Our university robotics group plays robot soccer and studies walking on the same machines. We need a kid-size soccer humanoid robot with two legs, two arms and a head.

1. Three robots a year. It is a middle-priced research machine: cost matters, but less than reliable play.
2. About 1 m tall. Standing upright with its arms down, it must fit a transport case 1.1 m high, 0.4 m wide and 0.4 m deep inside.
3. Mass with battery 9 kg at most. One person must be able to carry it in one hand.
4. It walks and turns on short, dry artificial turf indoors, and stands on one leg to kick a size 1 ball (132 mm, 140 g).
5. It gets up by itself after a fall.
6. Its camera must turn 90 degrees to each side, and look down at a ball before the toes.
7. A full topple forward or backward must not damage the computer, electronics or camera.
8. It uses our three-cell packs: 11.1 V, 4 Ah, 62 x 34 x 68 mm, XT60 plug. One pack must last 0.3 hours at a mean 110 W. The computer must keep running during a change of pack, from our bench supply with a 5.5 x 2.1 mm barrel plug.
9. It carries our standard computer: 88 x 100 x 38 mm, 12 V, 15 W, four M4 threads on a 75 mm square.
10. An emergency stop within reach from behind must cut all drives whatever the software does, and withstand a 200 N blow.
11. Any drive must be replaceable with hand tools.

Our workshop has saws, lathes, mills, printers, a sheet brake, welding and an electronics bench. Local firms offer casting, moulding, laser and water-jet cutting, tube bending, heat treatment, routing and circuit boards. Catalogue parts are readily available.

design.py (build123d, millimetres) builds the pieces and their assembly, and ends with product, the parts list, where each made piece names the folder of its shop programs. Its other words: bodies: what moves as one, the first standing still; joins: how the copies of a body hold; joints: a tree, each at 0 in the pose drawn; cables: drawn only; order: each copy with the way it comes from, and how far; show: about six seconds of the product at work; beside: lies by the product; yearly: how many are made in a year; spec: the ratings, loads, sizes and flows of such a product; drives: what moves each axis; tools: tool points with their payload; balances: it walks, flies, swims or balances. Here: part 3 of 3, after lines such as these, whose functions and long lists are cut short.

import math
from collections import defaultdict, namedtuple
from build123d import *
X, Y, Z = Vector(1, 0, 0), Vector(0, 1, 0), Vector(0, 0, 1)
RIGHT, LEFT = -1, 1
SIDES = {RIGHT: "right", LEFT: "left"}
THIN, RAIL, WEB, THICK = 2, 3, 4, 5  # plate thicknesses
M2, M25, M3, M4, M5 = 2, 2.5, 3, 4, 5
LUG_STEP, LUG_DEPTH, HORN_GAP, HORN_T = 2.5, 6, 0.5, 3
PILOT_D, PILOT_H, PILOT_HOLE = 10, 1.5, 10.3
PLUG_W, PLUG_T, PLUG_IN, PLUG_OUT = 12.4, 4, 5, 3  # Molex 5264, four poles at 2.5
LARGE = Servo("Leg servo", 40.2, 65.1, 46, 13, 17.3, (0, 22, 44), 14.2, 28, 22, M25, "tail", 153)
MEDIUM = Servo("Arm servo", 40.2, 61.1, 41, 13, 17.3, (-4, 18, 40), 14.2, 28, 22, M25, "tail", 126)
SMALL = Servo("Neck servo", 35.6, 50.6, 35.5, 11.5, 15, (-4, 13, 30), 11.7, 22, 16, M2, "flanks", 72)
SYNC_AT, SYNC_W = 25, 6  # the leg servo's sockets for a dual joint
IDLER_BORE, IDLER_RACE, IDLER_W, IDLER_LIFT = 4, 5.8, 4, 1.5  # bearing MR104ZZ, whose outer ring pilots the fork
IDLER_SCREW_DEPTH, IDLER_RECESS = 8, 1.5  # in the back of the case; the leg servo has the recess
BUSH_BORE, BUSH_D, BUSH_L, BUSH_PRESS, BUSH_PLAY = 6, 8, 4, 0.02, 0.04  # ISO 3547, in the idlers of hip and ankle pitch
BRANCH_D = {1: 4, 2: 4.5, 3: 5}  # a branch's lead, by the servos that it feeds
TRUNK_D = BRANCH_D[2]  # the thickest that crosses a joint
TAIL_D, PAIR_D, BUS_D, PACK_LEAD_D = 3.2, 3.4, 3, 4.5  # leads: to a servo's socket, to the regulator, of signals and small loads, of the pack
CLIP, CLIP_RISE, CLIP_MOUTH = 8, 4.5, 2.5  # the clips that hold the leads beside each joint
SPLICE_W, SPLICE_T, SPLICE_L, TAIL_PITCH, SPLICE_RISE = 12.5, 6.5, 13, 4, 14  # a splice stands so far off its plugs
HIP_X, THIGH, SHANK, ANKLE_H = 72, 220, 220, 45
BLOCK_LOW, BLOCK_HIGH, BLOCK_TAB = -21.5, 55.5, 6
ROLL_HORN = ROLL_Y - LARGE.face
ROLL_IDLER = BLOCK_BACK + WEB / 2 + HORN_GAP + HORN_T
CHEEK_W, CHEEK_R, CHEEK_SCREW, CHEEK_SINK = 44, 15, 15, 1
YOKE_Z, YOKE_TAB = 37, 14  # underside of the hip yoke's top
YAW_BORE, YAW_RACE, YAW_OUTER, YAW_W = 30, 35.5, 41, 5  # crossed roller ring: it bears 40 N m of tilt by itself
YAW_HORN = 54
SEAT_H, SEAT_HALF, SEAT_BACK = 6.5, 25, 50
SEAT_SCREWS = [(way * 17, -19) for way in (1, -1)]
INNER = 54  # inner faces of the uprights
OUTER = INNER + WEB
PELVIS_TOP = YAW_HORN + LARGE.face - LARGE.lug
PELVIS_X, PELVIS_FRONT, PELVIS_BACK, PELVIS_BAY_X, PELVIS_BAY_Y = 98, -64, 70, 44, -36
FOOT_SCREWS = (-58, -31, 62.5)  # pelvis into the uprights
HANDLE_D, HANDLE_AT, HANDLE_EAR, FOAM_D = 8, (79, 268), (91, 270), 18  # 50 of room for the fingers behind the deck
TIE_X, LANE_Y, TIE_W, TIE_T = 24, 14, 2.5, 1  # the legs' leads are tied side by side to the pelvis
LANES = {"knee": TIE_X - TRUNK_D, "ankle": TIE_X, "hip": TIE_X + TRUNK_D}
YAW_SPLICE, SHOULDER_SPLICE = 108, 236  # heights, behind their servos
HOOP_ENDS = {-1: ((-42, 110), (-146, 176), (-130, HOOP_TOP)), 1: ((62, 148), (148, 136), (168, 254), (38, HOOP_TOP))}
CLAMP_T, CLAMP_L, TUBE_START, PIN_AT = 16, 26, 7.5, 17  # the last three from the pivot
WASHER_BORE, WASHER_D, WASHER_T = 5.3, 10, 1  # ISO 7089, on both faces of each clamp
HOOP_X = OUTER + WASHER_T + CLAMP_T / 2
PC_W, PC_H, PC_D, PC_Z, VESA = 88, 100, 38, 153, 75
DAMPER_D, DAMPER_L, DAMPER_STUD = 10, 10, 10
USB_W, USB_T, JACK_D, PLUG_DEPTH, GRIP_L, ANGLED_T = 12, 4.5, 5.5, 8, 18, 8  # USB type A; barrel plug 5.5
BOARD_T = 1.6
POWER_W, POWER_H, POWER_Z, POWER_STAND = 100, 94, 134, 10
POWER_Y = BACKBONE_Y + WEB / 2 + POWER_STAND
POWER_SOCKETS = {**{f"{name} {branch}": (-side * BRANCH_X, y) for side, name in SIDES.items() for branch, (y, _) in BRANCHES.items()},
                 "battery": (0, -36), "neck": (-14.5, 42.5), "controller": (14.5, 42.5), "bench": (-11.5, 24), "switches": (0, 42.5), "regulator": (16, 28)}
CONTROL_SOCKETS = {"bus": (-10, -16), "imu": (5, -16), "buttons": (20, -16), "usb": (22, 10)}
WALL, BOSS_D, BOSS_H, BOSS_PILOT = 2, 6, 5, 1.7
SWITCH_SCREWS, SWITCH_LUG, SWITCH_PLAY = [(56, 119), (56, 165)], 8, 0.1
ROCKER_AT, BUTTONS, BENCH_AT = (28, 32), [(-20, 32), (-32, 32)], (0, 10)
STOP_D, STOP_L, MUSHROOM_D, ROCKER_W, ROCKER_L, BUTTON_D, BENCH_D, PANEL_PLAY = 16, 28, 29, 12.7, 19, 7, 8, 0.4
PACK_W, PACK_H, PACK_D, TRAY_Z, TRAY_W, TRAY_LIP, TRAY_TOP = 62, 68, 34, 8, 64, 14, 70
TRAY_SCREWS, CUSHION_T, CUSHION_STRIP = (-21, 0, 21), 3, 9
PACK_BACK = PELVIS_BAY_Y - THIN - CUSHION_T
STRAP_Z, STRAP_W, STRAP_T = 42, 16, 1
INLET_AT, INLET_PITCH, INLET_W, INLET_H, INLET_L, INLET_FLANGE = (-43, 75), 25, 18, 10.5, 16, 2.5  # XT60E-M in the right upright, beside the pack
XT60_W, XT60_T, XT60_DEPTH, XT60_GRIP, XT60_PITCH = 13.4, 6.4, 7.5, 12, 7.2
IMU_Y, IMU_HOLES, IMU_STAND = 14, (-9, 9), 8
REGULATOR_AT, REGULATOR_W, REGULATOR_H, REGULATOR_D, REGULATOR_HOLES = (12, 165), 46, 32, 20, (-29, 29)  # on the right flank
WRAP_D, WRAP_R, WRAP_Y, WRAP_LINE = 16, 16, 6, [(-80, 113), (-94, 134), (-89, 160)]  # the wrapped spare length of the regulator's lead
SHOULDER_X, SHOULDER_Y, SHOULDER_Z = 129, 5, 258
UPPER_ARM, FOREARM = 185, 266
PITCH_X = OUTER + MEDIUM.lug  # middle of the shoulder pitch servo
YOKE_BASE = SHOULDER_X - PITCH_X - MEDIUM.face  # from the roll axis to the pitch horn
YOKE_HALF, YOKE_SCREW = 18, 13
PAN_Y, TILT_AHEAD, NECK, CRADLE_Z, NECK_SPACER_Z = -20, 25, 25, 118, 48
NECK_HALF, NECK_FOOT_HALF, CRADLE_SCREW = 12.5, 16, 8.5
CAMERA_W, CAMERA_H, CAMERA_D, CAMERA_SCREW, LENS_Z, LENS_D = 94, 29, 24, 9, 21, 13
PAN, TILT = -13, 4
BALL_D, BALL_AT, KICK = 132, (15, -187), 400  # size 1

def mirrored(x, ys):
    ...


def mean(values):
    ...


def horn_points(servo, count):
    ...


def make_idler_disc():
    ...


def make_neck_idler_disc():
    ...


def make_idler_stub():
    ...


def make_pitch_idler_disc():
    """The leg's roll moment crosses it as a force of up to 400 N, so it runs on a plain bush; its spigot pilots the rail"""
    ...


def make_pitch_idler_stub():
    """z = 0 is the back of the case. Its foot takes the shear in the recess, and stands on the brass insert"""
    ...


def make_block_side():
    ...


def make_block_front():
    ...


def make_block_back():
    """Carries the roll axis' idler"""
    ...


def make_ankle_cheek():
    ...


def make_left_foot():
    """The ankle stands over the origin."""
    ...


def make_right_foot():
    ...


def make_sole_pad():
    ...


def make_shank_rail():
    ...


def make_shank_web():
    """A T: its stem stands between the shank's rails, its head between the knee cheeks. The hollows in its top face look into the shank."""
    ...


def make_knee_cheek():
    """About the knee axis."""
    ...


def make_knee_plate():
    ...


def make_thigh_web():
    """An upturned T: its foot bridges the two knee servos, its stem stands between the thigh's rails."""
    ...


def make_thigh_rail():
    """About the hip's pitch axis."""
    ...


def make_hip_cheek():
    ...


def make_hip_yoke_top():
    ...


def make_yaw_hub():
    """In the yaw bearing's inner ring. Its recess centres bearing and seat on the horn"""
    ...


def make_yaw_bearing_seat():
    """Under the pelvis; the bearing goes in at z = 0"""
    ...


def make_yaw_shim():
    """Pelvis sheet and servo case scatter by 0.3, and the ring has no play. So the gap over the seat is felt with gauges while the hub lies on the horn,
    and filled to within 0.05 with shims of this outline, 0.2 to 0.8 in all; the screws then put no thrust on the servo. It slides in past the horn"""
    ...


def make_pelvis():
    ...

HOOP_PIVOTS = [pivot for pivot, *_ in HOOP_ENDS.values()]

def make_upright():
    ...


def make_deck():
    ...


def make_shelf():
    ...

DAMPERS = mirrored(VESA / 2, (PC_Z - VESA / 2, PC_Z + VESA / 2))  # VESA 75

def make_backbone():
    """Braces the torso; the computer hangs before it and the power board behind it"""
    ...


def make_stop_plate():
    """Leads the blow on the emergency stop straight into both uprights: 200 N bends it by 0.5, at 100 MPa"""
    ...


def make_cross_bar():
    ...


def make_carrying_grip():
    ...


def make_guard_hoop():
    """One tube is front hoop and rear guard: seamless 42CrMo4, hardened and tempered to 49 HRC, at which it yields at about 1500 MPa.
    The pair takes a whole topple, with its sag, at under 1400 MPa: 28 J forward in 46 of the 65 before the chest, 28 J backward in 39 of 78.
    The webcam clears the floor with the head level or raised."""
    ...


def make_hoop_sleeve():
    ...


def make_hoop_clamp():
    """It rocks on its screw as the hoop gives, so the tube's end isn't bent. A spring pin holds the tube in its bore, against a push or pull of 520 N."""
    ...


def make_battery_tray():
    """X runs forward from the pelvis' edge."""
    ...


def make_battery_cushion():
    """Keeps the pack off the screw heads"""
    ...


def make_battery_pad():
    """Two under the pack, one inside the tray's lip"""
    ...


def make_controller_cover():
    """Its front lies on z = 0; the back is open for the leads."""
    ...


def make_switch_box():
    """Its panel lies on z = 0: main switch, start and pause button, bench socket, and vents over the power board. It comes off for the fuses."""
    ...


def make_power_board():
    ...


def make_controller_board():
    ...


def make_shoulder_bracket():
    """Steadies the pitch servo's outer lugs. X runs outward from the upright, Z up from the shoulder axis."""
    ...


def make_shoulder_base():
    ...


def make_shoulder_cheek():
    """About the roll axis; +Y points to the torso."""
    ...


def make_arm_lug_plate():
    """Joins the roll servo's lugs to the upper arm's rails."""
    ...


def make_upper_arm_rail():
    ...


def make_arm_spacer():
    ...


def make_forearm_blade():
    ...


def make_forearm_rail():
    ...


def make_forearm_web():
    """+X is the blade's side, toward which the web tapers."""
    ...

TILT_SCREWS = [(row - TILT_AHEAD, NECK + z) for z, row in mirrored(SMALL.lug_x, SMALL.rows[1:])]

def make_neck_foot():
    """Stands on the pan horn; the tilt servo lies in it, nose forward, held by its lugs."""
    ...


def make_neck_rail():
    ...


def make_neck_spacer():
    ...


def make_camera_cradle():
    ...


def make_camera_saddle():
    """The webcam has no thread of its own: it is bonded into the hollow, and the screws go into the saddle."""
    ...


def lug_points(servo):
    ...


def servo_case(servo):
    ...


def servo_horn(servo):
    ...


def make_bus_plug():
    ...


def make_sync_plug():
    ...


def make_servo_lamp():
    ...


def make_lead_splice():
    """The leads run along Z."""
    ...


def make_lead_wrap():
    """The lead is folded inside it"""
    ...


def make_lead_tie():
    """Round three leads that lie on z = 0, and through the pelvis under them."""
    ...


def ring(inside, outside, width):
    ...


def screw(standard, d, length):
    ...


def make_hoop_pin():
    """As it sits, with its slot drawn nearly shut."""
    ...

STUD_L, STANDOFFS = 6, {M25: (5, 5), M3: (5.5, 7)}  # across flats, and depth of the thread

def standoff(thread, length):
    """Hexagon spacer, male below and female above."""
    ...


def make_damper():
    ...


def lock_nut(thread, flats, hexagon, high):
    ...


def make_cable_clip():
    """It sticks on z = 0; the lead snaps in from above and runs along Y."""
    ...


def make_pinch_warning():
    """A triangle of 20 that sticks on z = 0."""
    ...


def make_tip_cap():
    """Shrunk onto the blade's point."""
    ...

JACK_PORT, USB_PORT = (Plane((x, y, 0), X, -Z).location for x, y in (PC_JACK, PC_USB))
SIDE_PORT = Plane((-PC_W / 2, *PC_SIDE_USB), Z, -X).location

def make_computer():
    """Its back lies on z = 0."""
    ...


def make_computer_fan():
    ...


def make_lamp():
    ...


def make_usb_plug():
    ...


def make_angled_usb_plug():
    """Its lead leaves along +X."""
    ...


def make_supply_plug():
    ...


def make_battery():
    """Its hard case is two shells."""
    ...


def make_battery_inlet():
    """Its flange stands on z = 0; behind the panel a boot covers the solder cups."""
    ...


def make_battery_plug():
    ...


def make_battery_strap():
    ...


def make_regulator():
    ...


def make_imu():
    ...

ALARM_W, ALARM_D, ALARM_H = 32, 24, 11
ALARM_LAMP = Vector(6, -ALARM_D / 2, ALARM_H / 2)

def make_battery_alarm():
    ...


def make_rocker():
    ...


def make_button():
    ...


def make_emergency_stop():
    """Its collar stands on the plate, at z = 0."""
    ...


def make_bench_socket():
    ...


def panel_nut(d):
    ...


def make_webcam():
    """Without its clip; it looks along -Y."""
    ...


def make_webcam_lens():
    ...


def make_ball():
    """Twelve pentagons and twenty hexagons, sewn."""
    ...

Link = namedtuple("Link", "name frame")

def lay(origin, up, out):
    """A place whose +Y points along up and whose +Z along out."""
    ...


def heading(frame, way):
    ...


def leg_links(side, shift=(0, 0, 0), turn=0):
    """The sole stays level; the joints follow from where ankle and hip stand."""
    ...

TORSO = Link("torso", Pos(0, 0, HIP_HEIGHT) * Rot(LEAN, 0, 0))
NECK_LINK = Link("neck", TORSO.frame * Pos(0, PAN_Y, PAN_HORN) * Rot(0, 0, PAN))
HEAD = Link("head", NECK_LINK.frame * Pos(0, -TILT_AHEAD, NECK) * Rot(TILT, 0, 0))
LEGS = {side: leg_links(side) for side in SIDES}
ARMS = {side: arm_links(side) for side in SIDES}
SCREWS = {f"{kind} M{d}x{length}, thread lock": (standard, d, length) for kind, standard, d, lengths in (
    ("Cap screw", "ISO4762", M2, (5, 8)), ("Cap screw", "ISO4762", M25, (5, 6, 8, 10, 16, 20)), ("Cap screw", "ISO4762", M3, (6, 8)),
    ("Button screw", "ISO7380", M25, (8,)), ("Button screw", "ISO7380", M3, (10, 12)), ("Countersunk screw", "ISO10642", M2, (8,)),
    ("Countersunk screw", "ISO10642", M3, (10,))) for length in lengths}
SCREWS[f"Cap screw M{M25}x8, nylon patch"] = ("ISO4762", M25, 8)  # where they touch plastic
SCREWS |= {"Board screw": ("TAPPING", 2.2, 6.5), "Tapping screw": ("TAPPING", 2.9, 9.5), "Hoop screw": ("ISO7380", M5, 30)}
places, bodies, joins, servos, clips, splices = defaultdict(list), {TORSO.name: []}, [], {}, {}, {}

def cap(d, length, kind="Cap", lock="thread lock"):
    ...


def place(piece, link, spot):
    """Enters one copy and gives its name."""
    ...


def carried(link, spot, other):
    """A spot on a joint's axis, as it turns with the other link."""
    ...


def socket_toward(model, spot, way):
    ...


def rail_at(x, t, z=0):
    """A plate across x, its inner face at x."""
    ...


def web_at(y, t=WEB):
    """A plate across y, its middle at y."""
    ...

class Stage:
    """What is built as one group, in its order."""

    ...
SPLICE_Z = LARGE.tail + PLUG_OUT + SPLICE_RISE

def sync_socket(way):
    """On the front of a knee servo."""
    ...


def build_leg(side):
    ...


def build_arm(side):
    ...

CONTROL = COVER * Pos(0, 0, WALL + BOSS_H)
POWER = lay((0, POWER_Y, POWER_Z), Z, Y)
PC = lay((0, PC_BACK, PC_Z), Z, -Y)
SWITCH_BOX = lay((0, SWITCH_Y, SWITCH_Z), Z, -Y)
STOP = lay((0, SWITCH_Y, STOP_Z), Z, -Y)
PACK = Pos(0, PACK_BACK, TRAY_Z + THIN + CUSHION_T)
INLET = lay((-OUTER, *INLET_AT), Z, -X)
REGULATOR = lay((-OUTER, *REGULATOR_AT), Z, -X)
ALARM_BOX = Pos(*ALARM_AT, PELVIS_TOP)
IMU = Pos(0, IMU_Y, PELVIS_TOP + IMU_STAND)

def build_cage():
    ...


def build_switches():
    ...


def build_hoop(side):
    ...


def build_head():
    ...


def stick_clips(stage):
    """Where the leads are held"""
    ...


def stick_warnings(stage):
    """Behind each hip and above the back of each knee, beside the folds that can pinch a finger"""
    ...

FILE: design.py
def build_robot():
    stage, pelvis = Stage("robot"), Pos(0, 0, PELVIS_TOP - WEB)
    plate = stage.fit("Pelvis", TORSO, pelvis, Z)
    for side, leg in LEGS.items():
        stage.servo(f"{SIDES[side]} hip yaw", LARGE, TORSO, leg.yoke, lay((side * HIP_X, 0, PELVIS_TOP + LARGE.lug), -Y, -Z), Z)
        seat, under = Stage(f"{SIDES[side]} yaw bearing"), Pos(side * HIP_X, 0, YAW_HORN - YAW_W)
        housing = seat.fit("Yaw bearing seat", TORSO, under, Z)
        rings = [place("Yaw bearing inner ring", leg.yoke, carried(TORSO, under, leg.yoke)), place("Yaw bearing outer ring", TORSO, under)]
        seat.put(rings, heading(TORSO.frame, -Z), 12)
        joins.extend([[rings[1], housing, "glue"], [rings[0], seat.fit("Yaw hub", leg.yoke, Pos(0, 0, YOKE_Z + THICK), -Z), "glue"]])  # retaining compound
        stage.take(seat, TORSO, -Z)  # the hub goes onto the horn's pilot before any screw is in, and so sets the seat on the servo's axis
        stage.fit("Yaw shim", TORSO, under * Pos(0, 0, SEAT_H), Y, 100)
        stage.bolt(cap(M25, 16), TORSO, under, mirrored(LARGE.lug_x, LARGE.rows[1:]), SEAT_H, -1)
        stage.bolt(cap(M25, 10), TORSO, pelvis * Pos(side * HIP_X, 0), SEAT_SCREWS, WEB)
    stage.fit("Sensor standoff", TORSO, [IMU * Pos(x, 0, -IMU_STAND) for x in IMU_HOLES], Z, 10)
    stage.fit("Inertial module", TORSO, IMU, Z)
    stage.bolt(cap(M25, 5), TORSO, IMU, [(x, 0) for x in IMU_HOLES], BOARD_T)
    stage.take(build_cage(), TORSO, Z, 60)
    stage.bolt(cap(M25, 10), TORSO, pelvis, mirrored(INNER + WEB / 2, FOOT_SCREWS), WEB, -1)

    for side, leg in LEGS.items():
        top, height = Pos(0, 0, YOKE_Z), YOKE_Z + THICK / 2
        stage.fit("Hip yoke top", leg.yoke, top, -Z)
        stage.bolt(cap(M25, 20), leg.yoke, top, horn_points(LARGE, 8), THICK, -1)
        for y, face, count in ((RAIL / 2 - ROLL_HORN, -1, 8), (-RAIL / 2 - ROLL_IDLER, 1, 4)):
            stage.fit("Hip cheek", leg.yoke, web_at(y, RAIL), Y * -face)
            stage.bolt(cap(M3, 8), leg.yoke, web_at(y, RAIL), mirrored(CHEEK_SCREW, [height]), RAIL, face)
            if face < 0:
                stage.take(build_leg(side), leg.yoke, -Y, 140)
            stage.bolt(cap(M25, 6), leg.yoke, web_at(y, RAIL), horn_points(LARGE, count), RAIL, face)

    for side, name in SIDES.items():
        for way, ((y, z), *_) in HOOP_ENDS.items():  # an open spanner holds the nut
            stage.fit("Hoop nut", TORSO, lay((side * INNER, y, z), Z, X * -side), Y * way, 40)
        stage.fit("Hoop washer", TORSO, [lay((side * OUTER, y, z), Z, X * side) for y, z in HOOP_PIVOTS], X * side, 10)
        stage.take(build_hoop(side), TORSO, X * side, 60)
        clamp_face = side * (HOOP_X + CLAMP_T / 2)
        stage.fit("Hoop washer", TORSO, [lay((clamp_face, y, z), Z, X * side) for y, z in HOOP_PIVOTS], X * side, 10)
        stage.bolt("Hoop screw", TORSO, rail_at(clamp_face, WASHER_T), HOOP_PIVOTS, WASHER_T, side)  # run up snug, so that the clamp can rock
        stage.splice(f"{name} yaw", TORSO, lay((side * HIP_X, SPLICE_Z, YAW_SPLICE), Y, Z), X * side)
        stage.splice(f"{name} shoulder", TORSO, lay((side * PITCH_X, SHOULDER_Y + MEDIUM.tail + PLUG_OUT + SPLICE_RISE, SHOULDER_SPLICE), Y, Z), Y)
        tie = place("Lead tie", TORSO, Pos(side * TIE_X, LANE_Y, PELVIS_TOP))
        stage.steps.append({"put": [tie], "in_place": "tied"})
        joins.append([tie, plate, "tie"])
    stage.fit("Lead wrap", TORSO, Pos(0, WRAP_Y), -X)  # its lead holds it
    stage.take(build_switches(), TORSO, Y, 70)
    for side in SIDES:
        stage.bolt("Tapping screw", TORSO, rail_at(side * INNER, WEB), SWITCH_SCREWS, WEB, side)

    for side, arm in ARMS.items():
        base = lay((-side * YOKE_BASE, 0, 0), Z, X * side)
        stage.fit("Shoulder base", arm.shoulder, base, X * side)
        stage.bolt(cap(M25, 8, "Button"), arm.shoulder, base, horn_points(MEDIUM, 8), THICK)
        for way in (-1, 1):
            cheek = lay((0, way * MEDIUM.face, 0), X * -side, Y * way)
            stage.fit("Shoulder cheek", arm.shoulder, cheek, Y * way)
            stage.bolt(cap(M25, 8), arm.shoulder, cheek, mirrored(YOKE_SCREW, [YOKE_BASE - THICK / 2]), THIN)
            if way < 0:
                stage.take(build_arm(side), arm.shoulder, Y, 60)
            stage.bolt(cap(M25, 5), arm.shoulder, cheek, horn_points(MEDIUM, 4), THIN)

    stage.fit("Neck foot", NECK_LINK, Location(), Z)
    stage.bolt(cap(M2, 5), NECK_LINK, Location(), horn_points(SMALL, 4), THIN)
    stage.servo("neck tilt", SMALL, NECK_LINK, HEAD, lay((0, -TILT_AHEAD, NECK), -Y, X), -Y, 45, last=Z)
    for way in (1, -1):
        stage.bolt(cap(M2, 5), NECK_LINK, rail_at(way * SMALL.lug, THIN), TILT_SCREWS, THIN, way)
    stage.servo_idler("neck tilt", HEAD, "Neck idler disc")
    for way in (1, -1):
        rail = rail_at(way * SMALL.face, THIN)
        stage.fit("Neck rail", HEAD, rail, X * way)
        stage.bolt(cap(M2, 5), HEAD, rail, horn_points(SMALL, 4), THIN, way)
        if way > 0:
            stage.fit("Neck spacer", HEAD, lay((0, 0, NECK_SPACER_Z), Z, X), -X, 50)
            stage.take(build_head(), HEAD, -X, 80)
        stage.bolt(cap(M2, 8), HEAD, rail, [(0, NECK_SPACER_Z), *mirrored(CRADLE_SCREW, [CRADLE_Z + WEB / 2])], THIN, way)

    stick_clips(stage)
    stick_warnings(stage)
    tray = stage.fit("Battery tray", TORSO, Pos(0, PELVIS_BAY_Y) * Rot(0, 0, -90), -Y, 40)
    stage.bolt(cap(M25, 8, "Button"), TORSO, web_at(PELVIS_BAY_Y - THIN / 2, THIN), [(x, PELVIS_TOP - WEB / 2) for x in TRAY_SCREWS], THIN)
    cushion = stage.fit("Battery cushion", TORSO, web_at(PACK_BACK + CUSHION_T / 2, CUSHION_T), -Y, 10)
    pads = stage.fit("Battery pad", TORSO, [PACK * Pos(0, -PACK_D * share, -CUSHION_T) for share in (0.25, 0.75)], Z, 15)
    lip = stage.fit("Battery pad", TORSO, PACK * lay((0, -PACK_D, CUSHION_STRIP / 2), Z, -Y), Z, 15)
    pack = stage.guide("Battery", TORSO, PACK, Z * (TRAY_LIP - 4), Y * -50)
    strap = place("Battery strap", TORSO, Pos(0, 0, STRAP_Z))
    stage.steps.append({"put": [strap], "in_place": "tied"})
    joins.append([stage.fit("Battery plug", TORSO, INLET * Pos(0, 0, INLET_FLANGE), -X, 20), "Battery inlet-1", "press"])  # its contacts hold it
    alarm = place("Battery alarm", TORSO, ALARM_BOX), place("Battery alarm lamp", TORSO, ALARM_BOX * lay(ALARM_LAMP + Y * 2, Z, -Y))
    stage.put(list(alarm), heading(TORSO.frame, X), 40)
    ball = place("Ball", Link("ball", Pos(*BALL_AT, BALL_D / 2)), Location())
    stage.put([ball], -Y, 100)
    joins.extend([*([foam, tray, "glue"] for foam in (cushion, lip, *pads)), [strap, pack, "tie"], [strap, tray, "tie"], [alarm[0], plate, "glue"]])  # the alarm sits on double-sided tape
    return stage


ROBOT = build_robot()  # each lead is threaded as its plugs go in, and pressed into its clips last; the order leaves that out

# ================================================================ axes
joints, drives, drawn = [], [], {}
# Lasting N m (a fifth of stall), stall N m, and degrees a second without load. These hold at 12 V; at the pack's 11.1 V the last two are 5 to 9% less
RATINGS = {LARGE: (1.7, 8.4, 270), MEDIUM: (1.2, 6, 378), SMALL: (0.5, 2.5, 330)}


def point(link, *p):
    return [round(v, 4) for v in (link.frame * Pos(*p)).position]


def angle(fixed, moving, axis):
    across = Z if abs(axis.Z) < 0.5 else X
    zero, now = heading(fixed.frame, across), heading(moving.frame, across)
    return math.degrees(math.atan2(zero.cross(now).dot(heading(moving.frame, axis)), zero.dot(now)))


def hinge(name, fixed, moving, axis, limits, at=(0, 0, 0), by=None):
    """limits count from the upright robot; the range counts from the stance. Near their ends one limb can meet another, which the controller avoids."""
    way, drawn[name] = heading(moving.frame, axis), angle(fixed, moving, axis)
    joints.append({"name": name, "type": "hinge", "on": fixed.name, "moves": moving.name, "at": point(moving, *at), "axis": [round(v, 7) for v in way],
                   "range": [round(limit - drawn[name], 1) for limit in limits]})
    for role in by or [name]:
        model, link, _, pair = servos[role]
        rated, peak, speed = RATINGS[model]
        drives.append({"joint": name, "by": pair, "rated": rated, "peak": peak, "speed": speed, "brake": False})


def leg_axes(side, leg):
    name = SIDES[side]
    return [(f"{name} hip yaw", TORSO, leg.yoke, Z * side, (-45, 45)),
            (f"{name} hip roll", leg.yoke, leg.hip, Y * -side, (-20, 45)),
            (f"{name} hip pitch", leg.hip, leg.thigh, -X, (-30, 110), (0, 0, THIGH)),
            (f"{name} knee", leg.thigh, leg.shank, X, (0, 140), (0, 0, SHANK), [f"{name} outer knee", f"{name} inner knee"]),
            (f"{name} ankle pitch", leg.shank, leg.ankle, -X, (-70, 70)),
            (f"{name} ankle roll", leg.ankle, leg.foot, Y * side, (-35, 35))]


hinge("neck pan", TORSO, NECK_LINK, Z, (-120, 120))
hinge("neck tilt", NECK_LINK, HEAD, X, (-30, 80))
for side, name in SIDES.items():
    arm = ARMS[side]
    hinge(f"{name} shoulder pitch", TORSO, arm.shoulder, -X, (-170, 170))
    hinge(f"{name} shoulder roll", arm.shoulder, arm.upper_arm, Y * -side, (0, 100))
    hinge(f"{name} elbow", arm.upper_arm, arm.forearm, -X, (0, 140))
    for axis in leg_axes(side, LEGS[side]):
        hinge(*axis)
joints.append({"name": "ball", "type": "slide", "on": TORSO.name, "moves": "ball", "at": [*BALL_AT, BALL_D / 2], "axis": [0, -1, 0], "range": [0, KICK], "loose": True})  # it rolls free on the floor


# On one leg the hip roll holds about 5.6 N m with the ankles 120 apart, and over 6 from the wide stance: so the steps that close and open it are low and quick
WALK = {RIGHT: 54, LEFT: -62}  # from the wide stance to the narrow one


def foot_at(side, x, y, z, turn=0):
    return {name: round(angle(fixed, moving, axis) - drawn[name], 1) for name, fixed, moving, axis, *_ in leg_axes(side, leg_links(side, (x, y, z), turn))}


def arm_at(side, forward, out, elbow):
    return {f"{SIDES[side]} shoulder pitch": forward, f"{SIDES[side]} shoulder roll": out, f"{SIDES[side]} elbow": elbow}


def look(pan, tilt):
    return {"neck pan": pan, "neck tilt": tilt}


def step(side, start, end, upper):
    return [(0.2, foot_at(side, mean((start, end)), 0, 15)), (0.2, foot_at(side, end, 0, 0) | upper)]


SHOW = [(0.7, look(75, 10) | arm_at(RIGHT, -20, 8, 10) | arm_at(LEFT, 25, 4, 25)),
        (0.8, look(-50, 15) | arm_at(RIGHT, 15, 8, 20) | arm_at(LEFT, -10, 4, 10)),
        *step(RIGHT, 0, WALK[RIGHT], look(-25, 30)),
        *step(LEFT, 0, WALK[LEFT], look(-PAN, 45) | arm_at(RIGHT, 0, 10, 10) | arm_at(LEFT, 0, 5, 10)),
        (0.4, foot_at(LEFT, -70, 100, 60, 12) | arm_at(RIGHT, -30, 30, 20) | arm_at(LEFT, 40, 25, 45)),
        (0.2, foot_at(LEFT, -70, -15, 35, 3)),
        (0.3, foot_at(LEFT, -70, -140, 75, 3) | {"ball": KICK / 2} | arm_at(RIGHT, 15, 20, 40) | arm_at(LEFT, -10, 20, 20)),
        (0.35, foot_at(LEFT, WALK[LEFT], 0, 0) | {"ball": KICK} | look(-PAN, 15)),
        (0.9, look(-PAN, -20) | arm_at(RIGHT, 115, 45, 40) | arm_at(LEFT, 110, 38, 40)),
        (0.8, look(0, 0) | arm_at(RIGHT, 0, 0, 0) | arm_at(LEFT, 0, 0, 0)),
        *step(LEFT, WALK[LEFT], 0, {}), *step(RIGHT, WALK[RIGHT], 0, {})]

# ================================================================ leads
# Supply rails
#   Battery, 11.1 V (12.6 full), 30 C, cut off at 100 A: pack -> XT60 inlet on the right flank -> power board. A tether takes the pack's place at the inlet.
#   Main, 11.1 V, 2 A, behind its own 5 A fuse: pack or bench socket, each through a diode -> main switch's MOSFET -> regulator (12 V 3 A for the computer,
#     whose USB gives the webcam 5 V 0.4 A) and controller (3.3 V 0.1 A, also for the inertial module). On the bench socket the computer runs through a change of pack.
#     On the board the bench lead has a JST VH plug and the regulator's lead a latched Micro-Fit 3.0 (5 A), so neither goes into the other's socket.
#   Servo, right and left, 11.1 V: each a 30 A fuse and a MOSFET. Together they give 8 A when walking, 35 A in getting up, and 92 A for seconds if all 22 servos stall.
#     The emergency stop's closed contact lies in their gates' circuit: striking it, or a broken lead, cuts all drives, whatever the controller does.
# Each servo holds its own motor, driver and encoder, and takes the servo rail and RS-485 from its branch. There are no brakes.
# Every leg and arm servo has a circuit of its own: a slow 5 A fuse in a holder, two 9 A contacts of its branch's latched Mini-Fit Jr plug, and two 20 AWG cores.
#   At a splice these part into 22 AWG tails to both its sockets, so a leg servo's stall of 5.2 A puts 2.6 A on each 3 A contact. An arm servo stalls at 4.1 A.
#   Each leg, four branches: hip yaw;  hip roll and pitch;  both knee servos;  ankle pitch and roll.
#   Each arm, one: shoulder pitch, shoulder roll and elbow.   Neck: pan -> tilt, 2.8 A through one plug and a 3 A fuse.
#   Knees: over the sync lead the outer servo drives the inner one's motor in reverse, so one position loop rules both.
#   Controller: bus and supply from the power board; inertial module by I2C; start and pause buttons; USB to the computer, whose fan is its own.
#   The low-voltage alarm reads the pack's balance lead.
# A servo lead is fine-stranded cores with thin ETFE walls (20 AWG 1.5 across, 22 AWG 1.3) and a twisted 26 AWG bus pair (1.6), in a braid of 0.2.
#   The bundles measure 4, 4.5 and 5 for one, two and three servos, and 3.2 as a tail. None is bent tighter than three diameters.
# A lead that crosses a joint hangs between two holds, with slack for the whole range
SOCKET_H, MICRO_FIT_H, VH_H, MINI_FIT_H, XT60_H = 6, 10, 11, 13, 16
DRESSED, HANGING = 28, 90  # widest bends
cables = []

def lead(*runs, d=BUS_D, finish="black rubber", widest=DRESSED):
    """Each run is a link and corner points in its coordinates; the corners are rounded as widely as their neighbours allow."""
    corners = [(link.name, Vector(point(link, *p))) for link, *points in runs for p in points]
    spots = [p for _, p in corners]
    ways = [(b - a).normalized() for a, b in zip(spots, spots[1:])]
    gaps = [(b - a).length for a, b in zip(spots, spots[1:])]
    turns = [0, *(math.tan(math.radians(u.get_angle(v)) / 2) for u, v in zip(ways, ways[1:])), 0]
    through = [(corners[0][0], spots[0], ways[0])]
    for k in range(1, len(ways)):
        u, v, name = ways[k - 1], ways[k], corners[k][0]
        stops = [(name, spots[k], v)]
        if turns[k] > 0.01:
            radius = min(widest, gaps[k - 1] / (turns[k - 1] + turns[k]), gaps[k] / (turns[k] + turns[k + 1]))
            crown = spots[k] + (v - u).normalized() * radius * (math.hypot(1, turns[k]) - 1)
            stops = [(name, spots[k] - u * radius * turns[k], u), (name, crown, (u + v).normalized()), (name, spots[k] + v * radius * turns[k], v)]
        for stop in stops:
            if min((stop[1] - p).length for p in (through[-1][1], spots[-1])) > 3:
                through.append(stop)
    through.append((corners[-1][0], spots[-1], ways[-1]))
    cables.append({"d": d, "finish": finish, "through": [[name, [round(v, 2) for v in p], [round(v, 4) for v in way]] for name, p, way in through]})


def plug(role, toward, straight=11):
    """The run that leaves the servo's socket that lies most toward that side."""
    model, link, spot, _ = servos[role]
    return leaving(socket_toward(model, spot, toward) * Pos(0, 0, PLUG_OUT), straight, link)


def leaving(frame, straight, link=TORSO):
    return [link, *(tuple((frame * Pos(0, 0, rise)).position) for rise in (0, straight))]


def header(board, at, straight, high=SOCKET_H):
    return leaving(board * Pos(*at, BOARD_T + high), straight)


def into(run):
    return [run[0], *reversed(run[1:])]


def clipped(role, before, after):
    """The run through a clip, straight for so far on each side of its middle."""
    link, spot = clips[role]
    return [link, *(tuple((spot * Pos(0, y, CLIP_RISE)).position) for y in (-before, -CLIP / 4, CLIP / 4, after))]


def spliced(role, end, straight, across=0):
    """The run that leaves that end of a splice."""
    link, spot = splices[role]
    return leaving(spot * Pos(across * TAIL_PITCH, 0, end * SPLICE_L / 2) * Rot(90 - end * 90, 0, 0), straight, link)


def tails(role, end, servo):
    """From that end of a splice to both sockets of a servo."""
    model, _, case, _ = servos[servo]
    spot = splices[role][1]
    way = heading(spot, Z * end)
    for across in (1, -1):
        toward = heading(spot, X + Y + Z) * across
        socket = socket_toward(model, case, toward) * Pos(0, 0, PLUG_OUT)
        ahead = (socket.position - spot.position).dot(way) - SPLICE_L / 2
        straights = (ahead / 3, ahead / 3) if heading(socket, Z).dot(way) < -0.5 else (ahead - 3, 5)
        lead(spliced(role, end, straights[0], across), into(plug(servo, toward, straights[1])), d=TAIL_D)


def tag(at, depth, straight):
    """The run that leaves the back of a control on the switch box."""
    return leaving(SWITCH_BOX * Pos(*at, depth), straight)


for side, name in SIDES.items():
    leg, arm = LEGS[side], ARMS[side]

    def run(link, *points):
        return [link, *((side * x, y, z) for x, y, z in points)]

    def branch(to, straight=24):
        return header(POWER, POWER_SOCKETS[f"{name} {to}"], straight, MINI_FIT_H)

    def dropped(to, behind, down):
        """From the board, through the tie, and down through the pelvis."""
        x, z = LANES[to], PELVIS_TOP + TRUNK_D / 2
        return branch(to, behind - POWER_Y - BOARD_T - MINI_FIT_H), run(TORSO, (x, behind, z), (x, LANE_Y, z), (x, IMU_Y - 5, z), (x, -5, z), (x, -5, down))

    def trunk(*runs, feeds=2, widest=HANGING):
        lead(*runs, d=BRANCH_D[feeds], widest=widest)

    trunk(branch("yaw", 14), run(TORSO, (HIP_X, 31, 127)), into(spliced(f"{name} yaw", 1, 12.5)), feeds=1)
    trunk(*dropped("hip", 35, 5), run(TORSO, (14, 60, 22), (34, 96, 10)), clipped(f"{name} hip at block", 34, SPLICE_Z - BLOCK_HIGH + CLIP / 2), into(spliced(f"{name} hip", -1, 20)))
    trunk(*dropped("knee", 45, 20), run(TORSO, (8, 36, -30), (6, 6, -84)), clipped(f"{name} knee at thigh", 34, 8), run(leg.thigh, (-40, 0, 89)), into(spliced(f"{name} knee", -1, 34)))
    trunk(*dropped("ankle", 40, 16), run(TORSO, (16, 54, -36), (12, 30, -96)), clipped(f"{name} ankle at thigh", 28, 8),
          run(leg.thigh, (-39, 9, 90), (-39, 9, SPLICE_Z - 1), (0, 9, SPLICE_Z - 1), (0, -8, 0)), run(leg.shank, (0, 0, 150)), clipped(f"{name} ankle at shank", 10, 18),
          run(leg.ankle, (0, 92, 72), (0, 89, 22)), clipped(f"{name} ankle at block", 29, SPLICE_Z - BLOCK_HIGH + CLIP / 2), into(spliced(f"{name} ankle", 1, 20)), widest=DRESSED)
    trunk(branch("arm"), run(TORSO, (PITCH_X + 4, 41, 192)), into(spliced(f"{name} shoulder", -1, 16)), feeds=3)
    trunk(spliced(f"{name} shoulder", 1, 46.5), clipped(f"{name} arm at bracket", 18, 16), run(arm.shoulder, (-22, -33, 62)), run(arm.upper_arm, (29, -35, 52)),
          clipped(f"{name} arm at servo", 18, 62), into(spliced(f"{name} arm", 1, 14)), widest=DRESSED)
    for role, end, servo in (("yaw", -1, "hip yaw"), ("hip", 1, "hip pitch"), ("hip", -1, "hip roll"), ("knee", 1, "outer knee"), ("knee", -1, "inner knee"),
                             ("ankle", 1, "ankle pitch"), ("ankle", -1, "ankle roll"), ("shoulder", 1, "shoulder pitch"), ("arm", 1, "shoulder roll"), ("arm", -1, "elbow")):
        tails(f"{name} {role}", end, f"{name} {servo}")
    outer, inner = (leaving(sync_socket(way) * Pos(0, 0, PLUG_OUT), 7, leg.thigh) for way in (side, -side))
    lead(outer, [leg.thigh, (0, -LARGE.width / 2 - 10, SYNC_AT + 14)], into(inner), d=2)

# Neck and webcam.
lead(header(POWER, POWER_SOCKETS["neck"], 12), [TORSO, (20, 22, 236), (-12, 26, 276), (-34, 26, 290.75)], into(plug("neck pan", -X, 13)), d=TAIL_D)
lead(plug("neck pan", X, 13), [TORSO, (33, 30, 291), (14, 46, 291)], clipped("neck at deck", 16, 14), [TORSO, (32, 6, 320), (32, 30, 336), (4, 30, 334)], clipped("neck at servo", 22, 20),
     into(plug("neck tilt", Z, 11)), d=TAIL_D)
lead(leaving(PC * USB_PORT * Pos(0, 0, GRIP_L), 16), [TORSO, (30, 14, 236), (40, 46, 280)], clipped("webcam at deck", 16, 14), [TORSO, (82, 16, 332), (78, 32, 382)],
     clipped("webcam at rail", 18, 16), [HEAD, (20, 34, CRADLE_Z), (0, 28, CRADLE_Z + 22), (0, CAMERA_D / 2, CRADLE_Z + 22)], widest=HANGING)

# Battery, inlet, alarm and the computer's supply.
for pole, finish in ((1, "red rubber"), (-1, "black rubber")):
    z, (x, y) = INLET_AT[1] + pole * 2.6, POWER_SOCKETS["battery"]
    lead([TORSO, (-PACK_W / 2, -69, z - 2), (-48, -69, z - 2), (-91, -80, z + pole), (-91, INLET_AT[0] + pole * XT60_PITCH / 2, INLET_AT[1] + pole * 2)],
         into(leaving(INLET * Pos(-pole * XT60_PITCH / 2, 0, INLET_FLANGE + XT60_GRIP), 1)), d=PACK_LEAD_D)
    lead([TORSO, (-46, INLET_AT[0] + INLET_W / 2, z), (-46, -22, z), (-20, -2, z), (-20, 34, z)],
         into(header(POWER, (x, y + pole * XT60_PITCH / 2), 14.5, XT60_H)), d=PACK_LEAD_D, finish=finish)
lead(leaving(PACK * lay((PACK_W / 2, -28, PACK_H - 13), Z, X), 10), [TORSO, (56, -76, 66)], into(leaving(ALARM_BOX * lay((-8, -ALARM_D / 2, ALARM_H / 2), Z, -Y), 14)), d=2)
foot, elbow, head = (Vector(x, WRAP_Y, z) for x, z in WRAP_LINE)
below, above = (leaving(Plane(end, z_dir=end - elbow).location, straight) for end, straight in ((foot, 6), (head, 9)))
lead(header(POWER, POWER_SOCKETS["regulator"], 13, MICRO_FIT_H), [TORSO, (-22, 26, 108), (-60, WRAP_Y, 108)], into(below), d=PAIR_D)
lead(above, [TORSO, (-OUTER - REGULATOR_D, *above[-1][1:])], d=PAIR_D)
lead(leaving(REGULATOR * lay((4, REGULATOR_H / 2, 10), Z, Y), 12), into(leaving(PC * JACK_PORT * Pos(0, 0, GRIP_L), 11)))
lead(tag(BENCH_AT, 13, 10), into(header(POWER, POWER_SOCKETS["bench"], 10, VH_H)), d=PAIR_D)

# Controller: bus, inertial module, and USB over the deck.
lead(header(POWER, POWER_SOCKETS["controller"], 10), [TORSO, (-16, 20, 222)], into(header(CONTROL, CONTROL_SOCKETS["bus"], 50)))
lead(leaving(IMU * Pos(0, 5, BOARD_T + 6), 8), [TORSO, (10, -5, 83.5), (10, -5, 200)], into(header(CONTROL, CONTROL_SOCKETS["imu"], 38)), d=2.5)
lead(leaving(PC * SIDE_PORT * Pos(GRIP_L, 0, ANGLED_T / 2) * Rot(0, 90, 0), 16), [TORSO, (-49.5, -78, 314.5), (-49.5, 28, 314.5), (-49.5, 45, 314.5), (-40, 43, 266)],
     into(header(CONTROL, CONTROL_SOCKETS["usb"], 22, 9)), d=5, finish="#24407a rubber")

# A pair of wires from each control.
(x, z), (keys_x, keys_z) = POWER_SOCKETS["switches"], CONTROL_SOCKETS["buttons"]
lead(tag(ROCKER_AT, 17, 10), into(header(POWER, (x - 1.4, z), 16)), d=2.5)
lead(leaving(STOP * Pos(0, 0, STOP_L), 10), into(header(POWER, (x + 1.4, z), 10)), d=2.5)
for way, at in zip((1, -1), BUTTONS):
    lead(tag(at, 19, 19), into(header(CONTROL, (keys_x - way * 1.4, keys_z), 64)), d=2.5)


# ================================================================ the product
def made(name, material="aluminium 6061-T6", finish="aluminium", **more):
    return {name: {"folder": name.lower().replace(" ", "_"), "material": material, "finish": finish, **more}}


def bought(name, sold_as, material, finish, grams, **more):
    return {name: {"bought": sold_as, "material": material, "finish": finish, "grams": grams, **more}}


def thread(d, start, end, male=False):
    return {"male": male, "d": d, "pitch": {M2: 0.4, M25: 0.45, M3: 0.5, M4: 0.7, BUTTON_D: 0.75, STOP_D: 1, BENCH_D: 1}[d], "from": list(start), "to": list(end)}


def servo_unit(servo, sold_as):
    lugs = [thread(servo.thread, (x, y, way * servo.lug), (x, y, way * (servo.lug - LUG_DEPTH))) for x, y in lug_points(servo) for way in (1, -1)]
    idler = thread(M3, (0, 0, IDLER_RECESS * (servo is LARGE) - servo.depth / 2), (0, 0, IDLER_SCREW_DEPTH - servo.depth / 2))
    circle = [thread(servo.thread, (x, y, servo.face), (x, y, servo.face - HORN_T)) for x, y in horn_points(servo, 8)]
    horn_grams = 6 if servo is SMALL else 12
    return (bought(servo.name, sold_as, "PA6-GF30", "black plastic", servo.grams - horn_grams, threads=[*lugs, idler])
            | bought(servo.name + " horn", sold_as, "steel", "steel", horn_grams, threads=circle))


def spacer_threads(d, length):
    return [thread(d, (0, 0, 0), (0, 0, -STUD_L), True), thread(d, (0, 0, length), (0, 0, length - STANDOFFS[d][1]))]


def copies(name, piece):
    return [spot * piece for spot in places[name]]


COMPUTER, WEBCAM = "mini PC 12 V 15 W, two cores, with fan, SSD and wireless", "USB webcam Logitech C920, 5 V 2 W"
IDLER_BEARING, YAW_BEARING = "ball bearing MR104ZZ 4 x 10 x 4", "crossed roller bearing CRBT305 30 x 41 x 5"
ARM_SERVO = "smart servo Dynamixel MX-64R, 12 V 4.1 A, gears 200:1, 6 N m, with magnetic encoder and driver"
ALARM = "low-voltage alarm for lithium-polymer packs, with buzzers and lamp"

if __name__ == "__main__":
    assembly = Compound(children=[
        *copies("Pelvis", make_pelvis()),  # Pelvis
        *copies("Yaw bearing seat", make_yaw_bearing_seat()),  # Yaw bearing seat
        *copies("Yaw shim", make_yaw_shim()),  # Yaw shim
        *copies("Yaw bearing inner ring", ring(YAW_BORE, YAW_RACE, YAW_W)),  # Yaw bearing inner ring
        *copies("Yaw bearing outer ring", ring(YAW_RACE + 0.1, YAW_OUTER, YAW_W)),  # Yaw bearing outer ring
        *copies("Leg servo", servo_case(LARGE)),  # Leg servo
        *copies("Leg servo horn", servo_horn(LARGE)),  # Leg servo horn
        *copies("Bus plug", make_bus_plug()),  # Bus plug
        *copies("Sensor standoff", standoff(M25, IMU_STAND)),  # Sensor standoff
        *copies("Inertial module", make_imu()),  # Inertial module
        *copies("Upright", make_upright()),  # Upright
        *copies("Computer", make_computer()),  # Computer
        *copies("Computer fan", make_computer_fan()),  # Computer fan
        *copies("Computer lamp", make_lamp()),  # Computer lamp
        *copies("Supply plug", make_supply_plug()),  # Supply plug
        *copies("USB plug", make_usb_plug()),  # USB plug
        *copies("Angled USB plug", make_angled_usb_plug()),  # Angled USB plug
        *copies("Rubber mount", make_damper()),  # Rubber mount
        *copies("Backbone", make_backbone()),  # Backbone
        *copies("Lock nut", lock_nut(M4, 7, 3.2, 5)),  # Lock nut
        *copies("Board standoff", standoff(M3, POWER_STAND)),  # Board standoff
        *copies("Power board", make_power_board()),  # Power board
        *copies("Shelf", make_shelf()),  # Shelf
        *copies("Controller cover", make_controller_cover()),  # Controller cover
        *copies("Controller board", make_controller_board()),  # Controller board
        *copies("Computer regulator", make_regulator()),  # Computer regulator
        *copies("Deck", make_deck()),  # Deck
        *copies("Neck servo", servo_case(SMALL)),  # Neck servo
        *copies("Neck servo horn", servo_horn(SMALL)),  # Neck servo horn
        *copies("Cross bar", make_cross_bar()),  # Cross bar
        *copies("Carrying grip", make_carrying_grip()),  # Carrying grip
        *copies("Grip sleeve", ring(HANDLE_D, FOAM_D, 2 * INNER - 2)),  # Grip sleeve
        *copies("Battery inlet", make_battery_inlet()),  # Battery inlet
        *copies("Arm servo", servo_case(MEDIUM)),  # Arm servo
        *copies("Arm servo horn", servo_horn(MEDIUM)),  # Arm servo horn
        *copies("Arm servo lamp", make_servo_lamp()),  # Arm servo lamp
        *copies("Shoulder bracket", make_shoulder_bracket()),  # Shoulder bracket
        *copies("Yaw hub", make_yaw_hub()),  # Yaw hub
        *copies("Hip yoke top", make_hip_yoke_top()),  # Hip yoke top
        *copies("Hip cheek", make_hip_cheek()),  # Hip cheek
        *copies("Block front", make_block_front()),  # Block front
        *copies("Block side", make_block_side()),  # Block side
        *copies("Block back", make_block_back()),  # Block back
        *copies("Pitch idler disc", make_pitch_idler_disc()),  # Pitch idler disc
        *copies("Idler bush", ring(BUSH_BORE, BUSH_D + BUSH_PRESS, BUSH_L)),  # Idler bush
        *copies("Pitch idler stub", make_pitch_idler_stub()),  # Pitch idler stub
        *copies("Lead splice", make_lead_splice()),  # Lead splice
        *copies("Idler stub", make_idler_stub()),  # Idler stub
        *copies("Idler disc", make_idler_disc()),  # Idler disc
        *copies("Idler bearing inner ring", ring(IDLER_BORE, IDLER_RACE, IDLER_W)),  # Idler bearing inner ring
        *copies("Idler bearing outer ring", ring(IDLER_RACE + 0.1, PILOT_D, IDLER_W)),  # Idler bearing outer ring
        *copies("Thigh rail", make_thigh_rail()),  # Thigh rail
        *copies("Thigh web", make_thigh_web()),  # Thigh web
        *copies("Knee plate", make_knee_plate()),  # Knee plate
        *copies("Sync plug", make_sync_plug()),  # Sync plug
        *copies("Knee cheek", make_knee_cheek()),  # Knee cheek
        *copies("Shank web", make_shank_web()),  # Shank web
        *copies("Shank rail", make_shank_rail()),  # Shank rail
        *copies("Ankle cheek", make_ankle_cheek()),  # Ankle cheek
        *copies("Right foot", make_right_foot()),  # Right foot
        *copies("Sole pad", make_sole_pad()),  # Sole pad
        *copies("Left foot", make_left_foot()),  # Left foot
        *copies("Stop plate", make_stop_plate()),  # Stop plate
        *copies("Switch box", make_switch_box()),  # Switch box
        *copies("Power switch", make_rocker()),  # Power switch
        *copies("Emergency stop", make_emergency_stop()),  # Emergency stop
        *copies("Stop nut", panel_nut(STOP_D)),  # Stop nut
        *copies("Bench socket", make_bench_socket()),  # Bench socket
        *copies("Socket nut", panel_nut(BENCH_D)),  # Socket nut
        *copies("Push button", make_button()),  # Push button
        *copies("Button nut", panel_nut(BUTTON_D)),  # Button nut
        *copies("Hoop sleeve", make_hoop_sleeve()),  # Hoop sleeve
        *copies("Guard hoop", make_guard_hoop()),  # Guard hoop
        *copies("Hoop clamp", make_hoop_clamp()),  # Hoop clamp
        *copies("Hoop pin", make_hoop_pin()),  # Hoop pin
        *copies("Hoop nut", lock_nut(M5, 8, 4.7, 6.2)),  # Hoop nut
        *copies("Hoop washer", ring(WASHER_BORE, WASHER_D, WASHER_T)),  # Hoop washer
        *copies("Lead tie", make_lead_tie()),  # Lead tie
        *copies("Lead wrap", make_lead_wrap()),  # Lead wrap
        *copies("Shoulder base", make_shoulder_base()),  # Shoulder base
        *copies("Shoulder cheek", make_shoulder_cheek()),  # Shoulder cheek
        *copies("Arm lug plate", make_arm_lug_plate()),  # Arm lug plate
        *copies("Upper arm rail", make_upper_arm_rail()),  # Upper arm rail
        *copies("Arm spacer", make_arm_spacer()),  # Arm spacer
        *copies("Forearm blade", make_forearm_blade()),  # Forearm blade
        *copies("Tip cap", make_tip_cap()),  # Tip cap
        *copies("Forearm web", make_forearm_web()),  # Forearm web
        *copies("Forearm rail", make_forearm_rail()),  # Forearm rail
        *copies("Neck foot", make_neck_foot()),  # Neck foot
        *copies("Neck idler disc", make_neck_idler_disc()),  # Neck idler disc
        *copies("Neck rail", make_neck_rail()),  # Neck rail
        *copies("Neck spacer", make_neck_spacer()),  # Neck spacer
        *copies("Webcam", make_webcam()),  # Webcam
        *copies("Webcam lens", make_webcam_lens()),  # Webcam lens
        *copies("Camera saddle", make_camera_saddle()),  # Camera saddle
        *copies("Camera cradle", make_camera_cradle()),  # Camera cradle
        *copies("Cable clip", make_cable_clip()),  # Cable clip
        *copies("Pinch warning", make_pinch_warning()),  # Pinch warning
        *copies("Battery tray", make_battery_tray()),  # Battery tray
        *copies("Battery cushion", make_battery_cushion()),  # Battery cushion
        *copies("Battery pad", make_battery_pad()),  # Battery pad
        *copies("Battery", make_battery()),  # Battery
        *copies("Battery strap", make_battery_strap()),  # Battery strap
        *copies("Battery plug", make_battery_plug()),  # Battery plug
        *copies("Battery alarm", make_battery_alarm()),  # Battery alarm
        *copies("Battery alarm lamp", make_lamp()),  # Battery alarm lamp
        *copies("Ball", make_ball()),  # Ball
        *copies("Countersunk screw M2x8, thread lock", screw("ISO10642", 2, 8)),  # Countersunk screw M2x8, thread lock
        *copies("Countersunk screw M3x10, thread lock", screw("ISO10642", 3, 10)),  # Countersunk screw M3x10, thread lock
        *copies("Cap screw M2x5, thread lock", screw("ISO4762", 2, 5)),  # Cap screw M2x5, thread lock
        *copies("Cap screw M2x8, thread lock", screw("ISO4762", 2, 8)),  # Cap screw M2x8, thread lock
        *copies("Cap screw M2.5x5, thread lock", screw("ISO4762", 2.5, 5)),  # Cap screw M2.5x5, thread lock
        *copies("Cap screw M2.5x6, thread lock", screw("ISO4762", 2.5, 6)),  # Cap screw M2.5x6, thread lock
        *copies("Cap screw M2.5x8, nylon patch", screw("ISO4762", 2.5, 8)),  # Cap screw M2.5x8, nylon patch
        *copies("Cap screw M2.5x8, thread lock", screw("ISO4762", 2.5, 8)),  # Cap screw M2.5x8, thread lock
        *copies("Cap screw M2.5x10, thread lock", screw("ISO4762", 2.5, 10)),  # Cap screw M2.5x10, thread lock
        *copies("Cap screw M2.5x16, thread lock", screw("ISO4762", 2.5, 16)),  # Cap screw M2.5x16, thread lock
        *copies("Cap screw M2.5x20, thread lock", screw("ISO4762", 2.5, 20)),  # Cap screw M2.5x20, thread lock
        *copies("Cap screw M3x6, thread lock", screw("ISO4762", 3, 6)),  # Cap screw M3x6, thread lock
        *copies("Cap screw M3x8, thread lock", screw("ISO4762", 3, 8)),  # Cap screw M3x8, thread lock
        *copies("Button screw M2.5x8, thread lock", screw("ISO7380", 2.5, 8)),  # Button screw M2.5x8, thread lock
        *copies("Button screw M3x10, thread lock", screw("ISO7380", 3, 10)),  # Button screw M3x10, thread lock
        *copies("Button screw M3x12, thread lock", screw("ISO7380", 3, 12)),  # Button screw M3x12, thread lock
        *copies("Hoop screw", screw("ISO7380", 5, 30)),  # Hoop screw
        *copies("Board screw", screw("TAPPING", 2.2, 6.5)),  # Board screw
        *copies("Tapping screw", screw("TAPPING", 2.9, 9.5)),  # Tapping screw
    ])

product = {
    "name": "Soccer humanoid robot",
    "yearly": 3,
    "pieces": {
        **{name: piece for title in (
            "Pelvis", "Upright", "Deck", "Shelf", "Backbone", "Stop plate", "Cross bar", "Carrying grip", "Hoop clamp", "Yaw bearing seat", "Yaw hub", "Hip yoke top", "Hip cheek",
            "Block side", "Block front", "Block back", "Thigh rail", "Thigh web", "Knee plate", "Knee cheek", "Shank web", "Shank rail", "Ankle cheek",
            "Right foot", "Left foot", "Shoulder base", "Shoulder cheek", "Arm lug plate", "Upper arm rail", "Arm spacer", "Forearm blade", "Forearm rail",
            "Forearm web", "Neck rail", "Neck spacer", "Camera cradle", "Idler disc", "Neck idler disc", "Pitch idler disc") for name, piece in made(title).items()},
        **{name: piece for title in ("Shoulder bracket", "Battery tray", "Neck foot") for name, piece in made(title, "aluminium 5052-H32").items()},
        **made("Guard hoop", "alloy steel 42CrMo4", "blackened steel"),
        **made("Yaw shim", "stainless steel 304", "stainless steel"),
        **made("Idler stub", "stainless steel 303", "stainless steel"),
        **made("Pitch idler stub", "stainless steel 303", "stainless steel"),
        **made("Sole pad", "rubber", "black rubber"),
        **made("Battery cushion", "foam", "black foam"),
        **made("Battery pad", "foam", "black foam"),
        **made("Controller cover", "PETG", "black plastic"),
        **made("Switch box", "PETG", "black plastic"),
        **made("Camera saddle", "PETG", "black plastic"),
        **made("Power board", "FR4", "black"),
        **made("Controller board", "FR4", "black"),
        **servo_unit(LARGE, "smart servo Dynamixel MX-106R, 12 V 5.2 A, gears 225:1, 8.4 N m, with magnetic encoder and driver"),
        **servo_unit(MEDIUM, ARM_SERVO),
        **bought("Arm servo lamp", ARM_SERVO, "PC", "white plastic", 0.02),
        **servo_unit(SMALL, "smart servo Dynamixel MX-28R, 12 V 1.4 A, gears 193:1, 2.5 N m, with magnetic encoder and driver"),
        **bought("Idler bearing inner ring", IDLER_BEARING, "steel", "steel", 0.4),
        **bought("Idler bearing outer ring", IDLER_BEARING, "steel", "steel", 1),
        **bought("Yaw bearing inner ring", YAW_BEARING, "steel", "steel", 9),
        **bought("Yaw bearing outer ring", YAW_BEARING, "steel", "steel", 11),
        **bought("Idler bush", "wrapped plain bearing, steel with PTFE lining, ISO 3547, 6 x 8 x 4", "steel", "steel", 0.6),
        **bought("Hoop sleeve", "natural rubber hose 10 x 12, cut to length", "rubber NR", "#b9b07c rubber", 22),
        **bought("Hoop pin", "slotted spring pin ISO 8752, 3 x 16", "spring steel", "blackened steel", 0.6),
        **bought("Grip sleeve", "foam rubber grip tube 8 x 18, cut to length", "foam", "black foam", 4.6),
        **bought("Tip cap", "PVC heat-shrink cap 20 flat x 27, shrunk on over contact adhesive", "PVC", "black plastic", 1),
        **bought("Cable clip", "self-adhesive nylon cable clip for a lead of 3 to 4.5, base 8 x 8", "PA6", "black plastic", 0.15),
        **bought("Pinch warning", "self-adhesive vinyl warning sign, crushing of hands, triangle of 20", "PVC", "#f2c200 plastic", 0.05),
        **bought("Lead tie", "nylon cable tie 2.5 x 100", "PA6", "black plastic", 0.2, flexible=True),
        **bought("Lead splice", "adhesive-lined heat-shrink sleeve over the soldered splice of a cable", "PVC", "black rubber", 1),
        **bought("Lead wrap", "self-amalgamating tape, wound over the folded spare length of a cable", "rubber", "black rubber", 6),
        **bought("Computer", COMPUTER, "aluminium", "#4b4f4e paint", 420, threads=[thread(M4, (x, z - PC_Z, 0), (x, z - PC_Z, DAMPER_STUD + 1)) for x, z in DAMPERS]),
        **bought("Computer fan", COMPUTER, "ABS", "black plastic", 8),
        **bought("Computer lamp", COMPUTER, "PC", "#e0284a plastic", 0.3),
        **bought("Rubber mount", "vibration mount 10 x 10 with two studs M4 x 10", "rubber", "black rubber", 3.5,
                 threads=[thread(M4, (0, 0, way * DAMPER_L / 2), (0, 0, way * (DAMPER_L / 2 + DAMPER_STUD)), True) for way in (1, -1)]),
        "Lock nut": {"bought": "ISO10511 M4", "finish": "zinc steel"},
        "Hoop nut": {"bought": "ISO7040 M5", "finish": "zinc steel"},
        "Hoop washer": {"bought": "ISO7089 M5", "finish": "zinc steel"},
        **bought("Board standoff", "hexagon spacer M3 x 10, male and female", "brass", "brass", 2, threads=spacer_threads(M3, POWER_STAND)),
        **bought("Sensor standoff", "hexagon spacer M2.5 x 8, male and female", "brass", "brass", 1, threads=spacer_threads(M25, IMU_STAND)),
        **bought("Inertial module", "nine-axis IMU sensor module GY-80, 3.3 V, I2C", "FR4", "#1d3f8f plastic", 5),
        **bought("Computer regulator", "buck-boost DC-DC converter module, 8 to 16 V in, 12 V 3 A out", "aluminium", "black paint", 45),
        **bought("Battery", "lithium-polymer battery pack 3S 11.1 V 4 Ah 30 C in a hard case, with 100 A protection board, thermistor and XT60 lead", "ABS", "#6f6c6e plastic", 330),
        **bought("Battery plug", "keyed cable plug XT60 of the pack's lead, 60 A", "PA6", "black plastic", 4),
        **bought("Battery inlet", "panel socket XT60E-M, 60 A", "PA6", "black plastic", 6),
        **bought("Battery strap", "hook-and-loop strap 16 x 300", "fabric", "#4a484a fabric", 5, flexible=True),
        **bought("Battery alarm", ALARM, "ABS", "#26302a plastic", 9),
        **bought("Battery alarm lamp", ALARM, "PC", "#e0284a plastic", 0.3),
        **bought("Webcam", WEBCAM, "ABS", "black plastic", 70),  # its clip is unscrewed at the hinge
        **bought("Webcam lens", WEBCAM, "glass", "#1c2440 plastic", 1),
        "Power switch": {"bought": "SWITCH rocker"},
        **bought("Emergency stop", "emergency stop switch, latching mushroom 29, 16 mm bush, normally closed, 30 V 1 A", "PA6", "red plastic", 20, threads=[thread(STOP_D, (0, 0, 0), (0, 0, -10), True)]),
        **bought("Stop nut", "panel nut M16 x 1", "brass", "nickel", 2, threads=[thread(STOP_D, (0, 0, 0), (0, 0, 2))]),
        "Bench socket": {"bought": "JACK 5.5x2.1"},
        **bought("Socket nut", "panel nut M8 x 1", "brass", "nickel", 0.7, threads=[thread(BENCH_D, (0, 0, 0), (0, 0, 2))]),
        **bought("Push button", "panel push button, momentary, 7 mm bush, 12 V 1 A", "ABS", "black plastic", 3, threads=[thread(BUTTON_D, (0, 0, -WALL), (0, 0, 3), True)]),
        **bought("Button nut", "panel nut M7 x 0.75", "brass", "nickel", 0.6, threads=[thread(BUTTON_D, (0, 0, 0), (0, 0, 2))]),
        **bought("Bus plug", "keyed cable plug Molex 5264, 4 poles", "PA6", "white plastic", 0.5),
        **bought("Sync plug", "keyed cable plug of the MX-106 synchronising lead", "PA6", "white plastic", 0.3),
        **bought("USB plug", "moulded USB type A plug of the webcam's cable", "PVC", "black plastic", 4),
        **bought("Angled USB plug", "moulded USB type A plug, angled, of a cable to mini B", "PVC", "#24407a plastic", 4),
        **bought("Supply plug", "moulded DC barrel plug 5.5 x 2.5, 5 A", "PVC", "black plastic", 3),
        **bought("Ball", "soccer ball, size 1", "PVC", "white plastic", 140, prop=True),
        **{name: {"bought": f"{standard} {'' if standard == 'TAPPING' else 'M'}{d}x{length}", "finish": "zinc steel"} for name, (standard, d, length) in SCREWS.items()},
    },
    "bodies": bodies,
    "joins": joins,
    "joints": joints,
    "drives": drives,
    "cables": cables,
    "balances": True,
    "beside": ["Ball-1"],
    "order": ROBOT.steps,
    "show": [{"move": move, "seconds": seconds} for seconds, move in SHOW],
    "tools": [{"on": f"Forearm blade-{k + 1}", "at": point(arm.forearm, side * (MEDIUM.face + RAIL / 2), 0, -FOREARM), "payload_kg": 0} for k, (side, arm) in enumerate(ARMS.items())],  # nothing grips
    "spec": {"grams": 7500, "volts": 11.1, "watts": 110, "run_hours": 0.3},
}
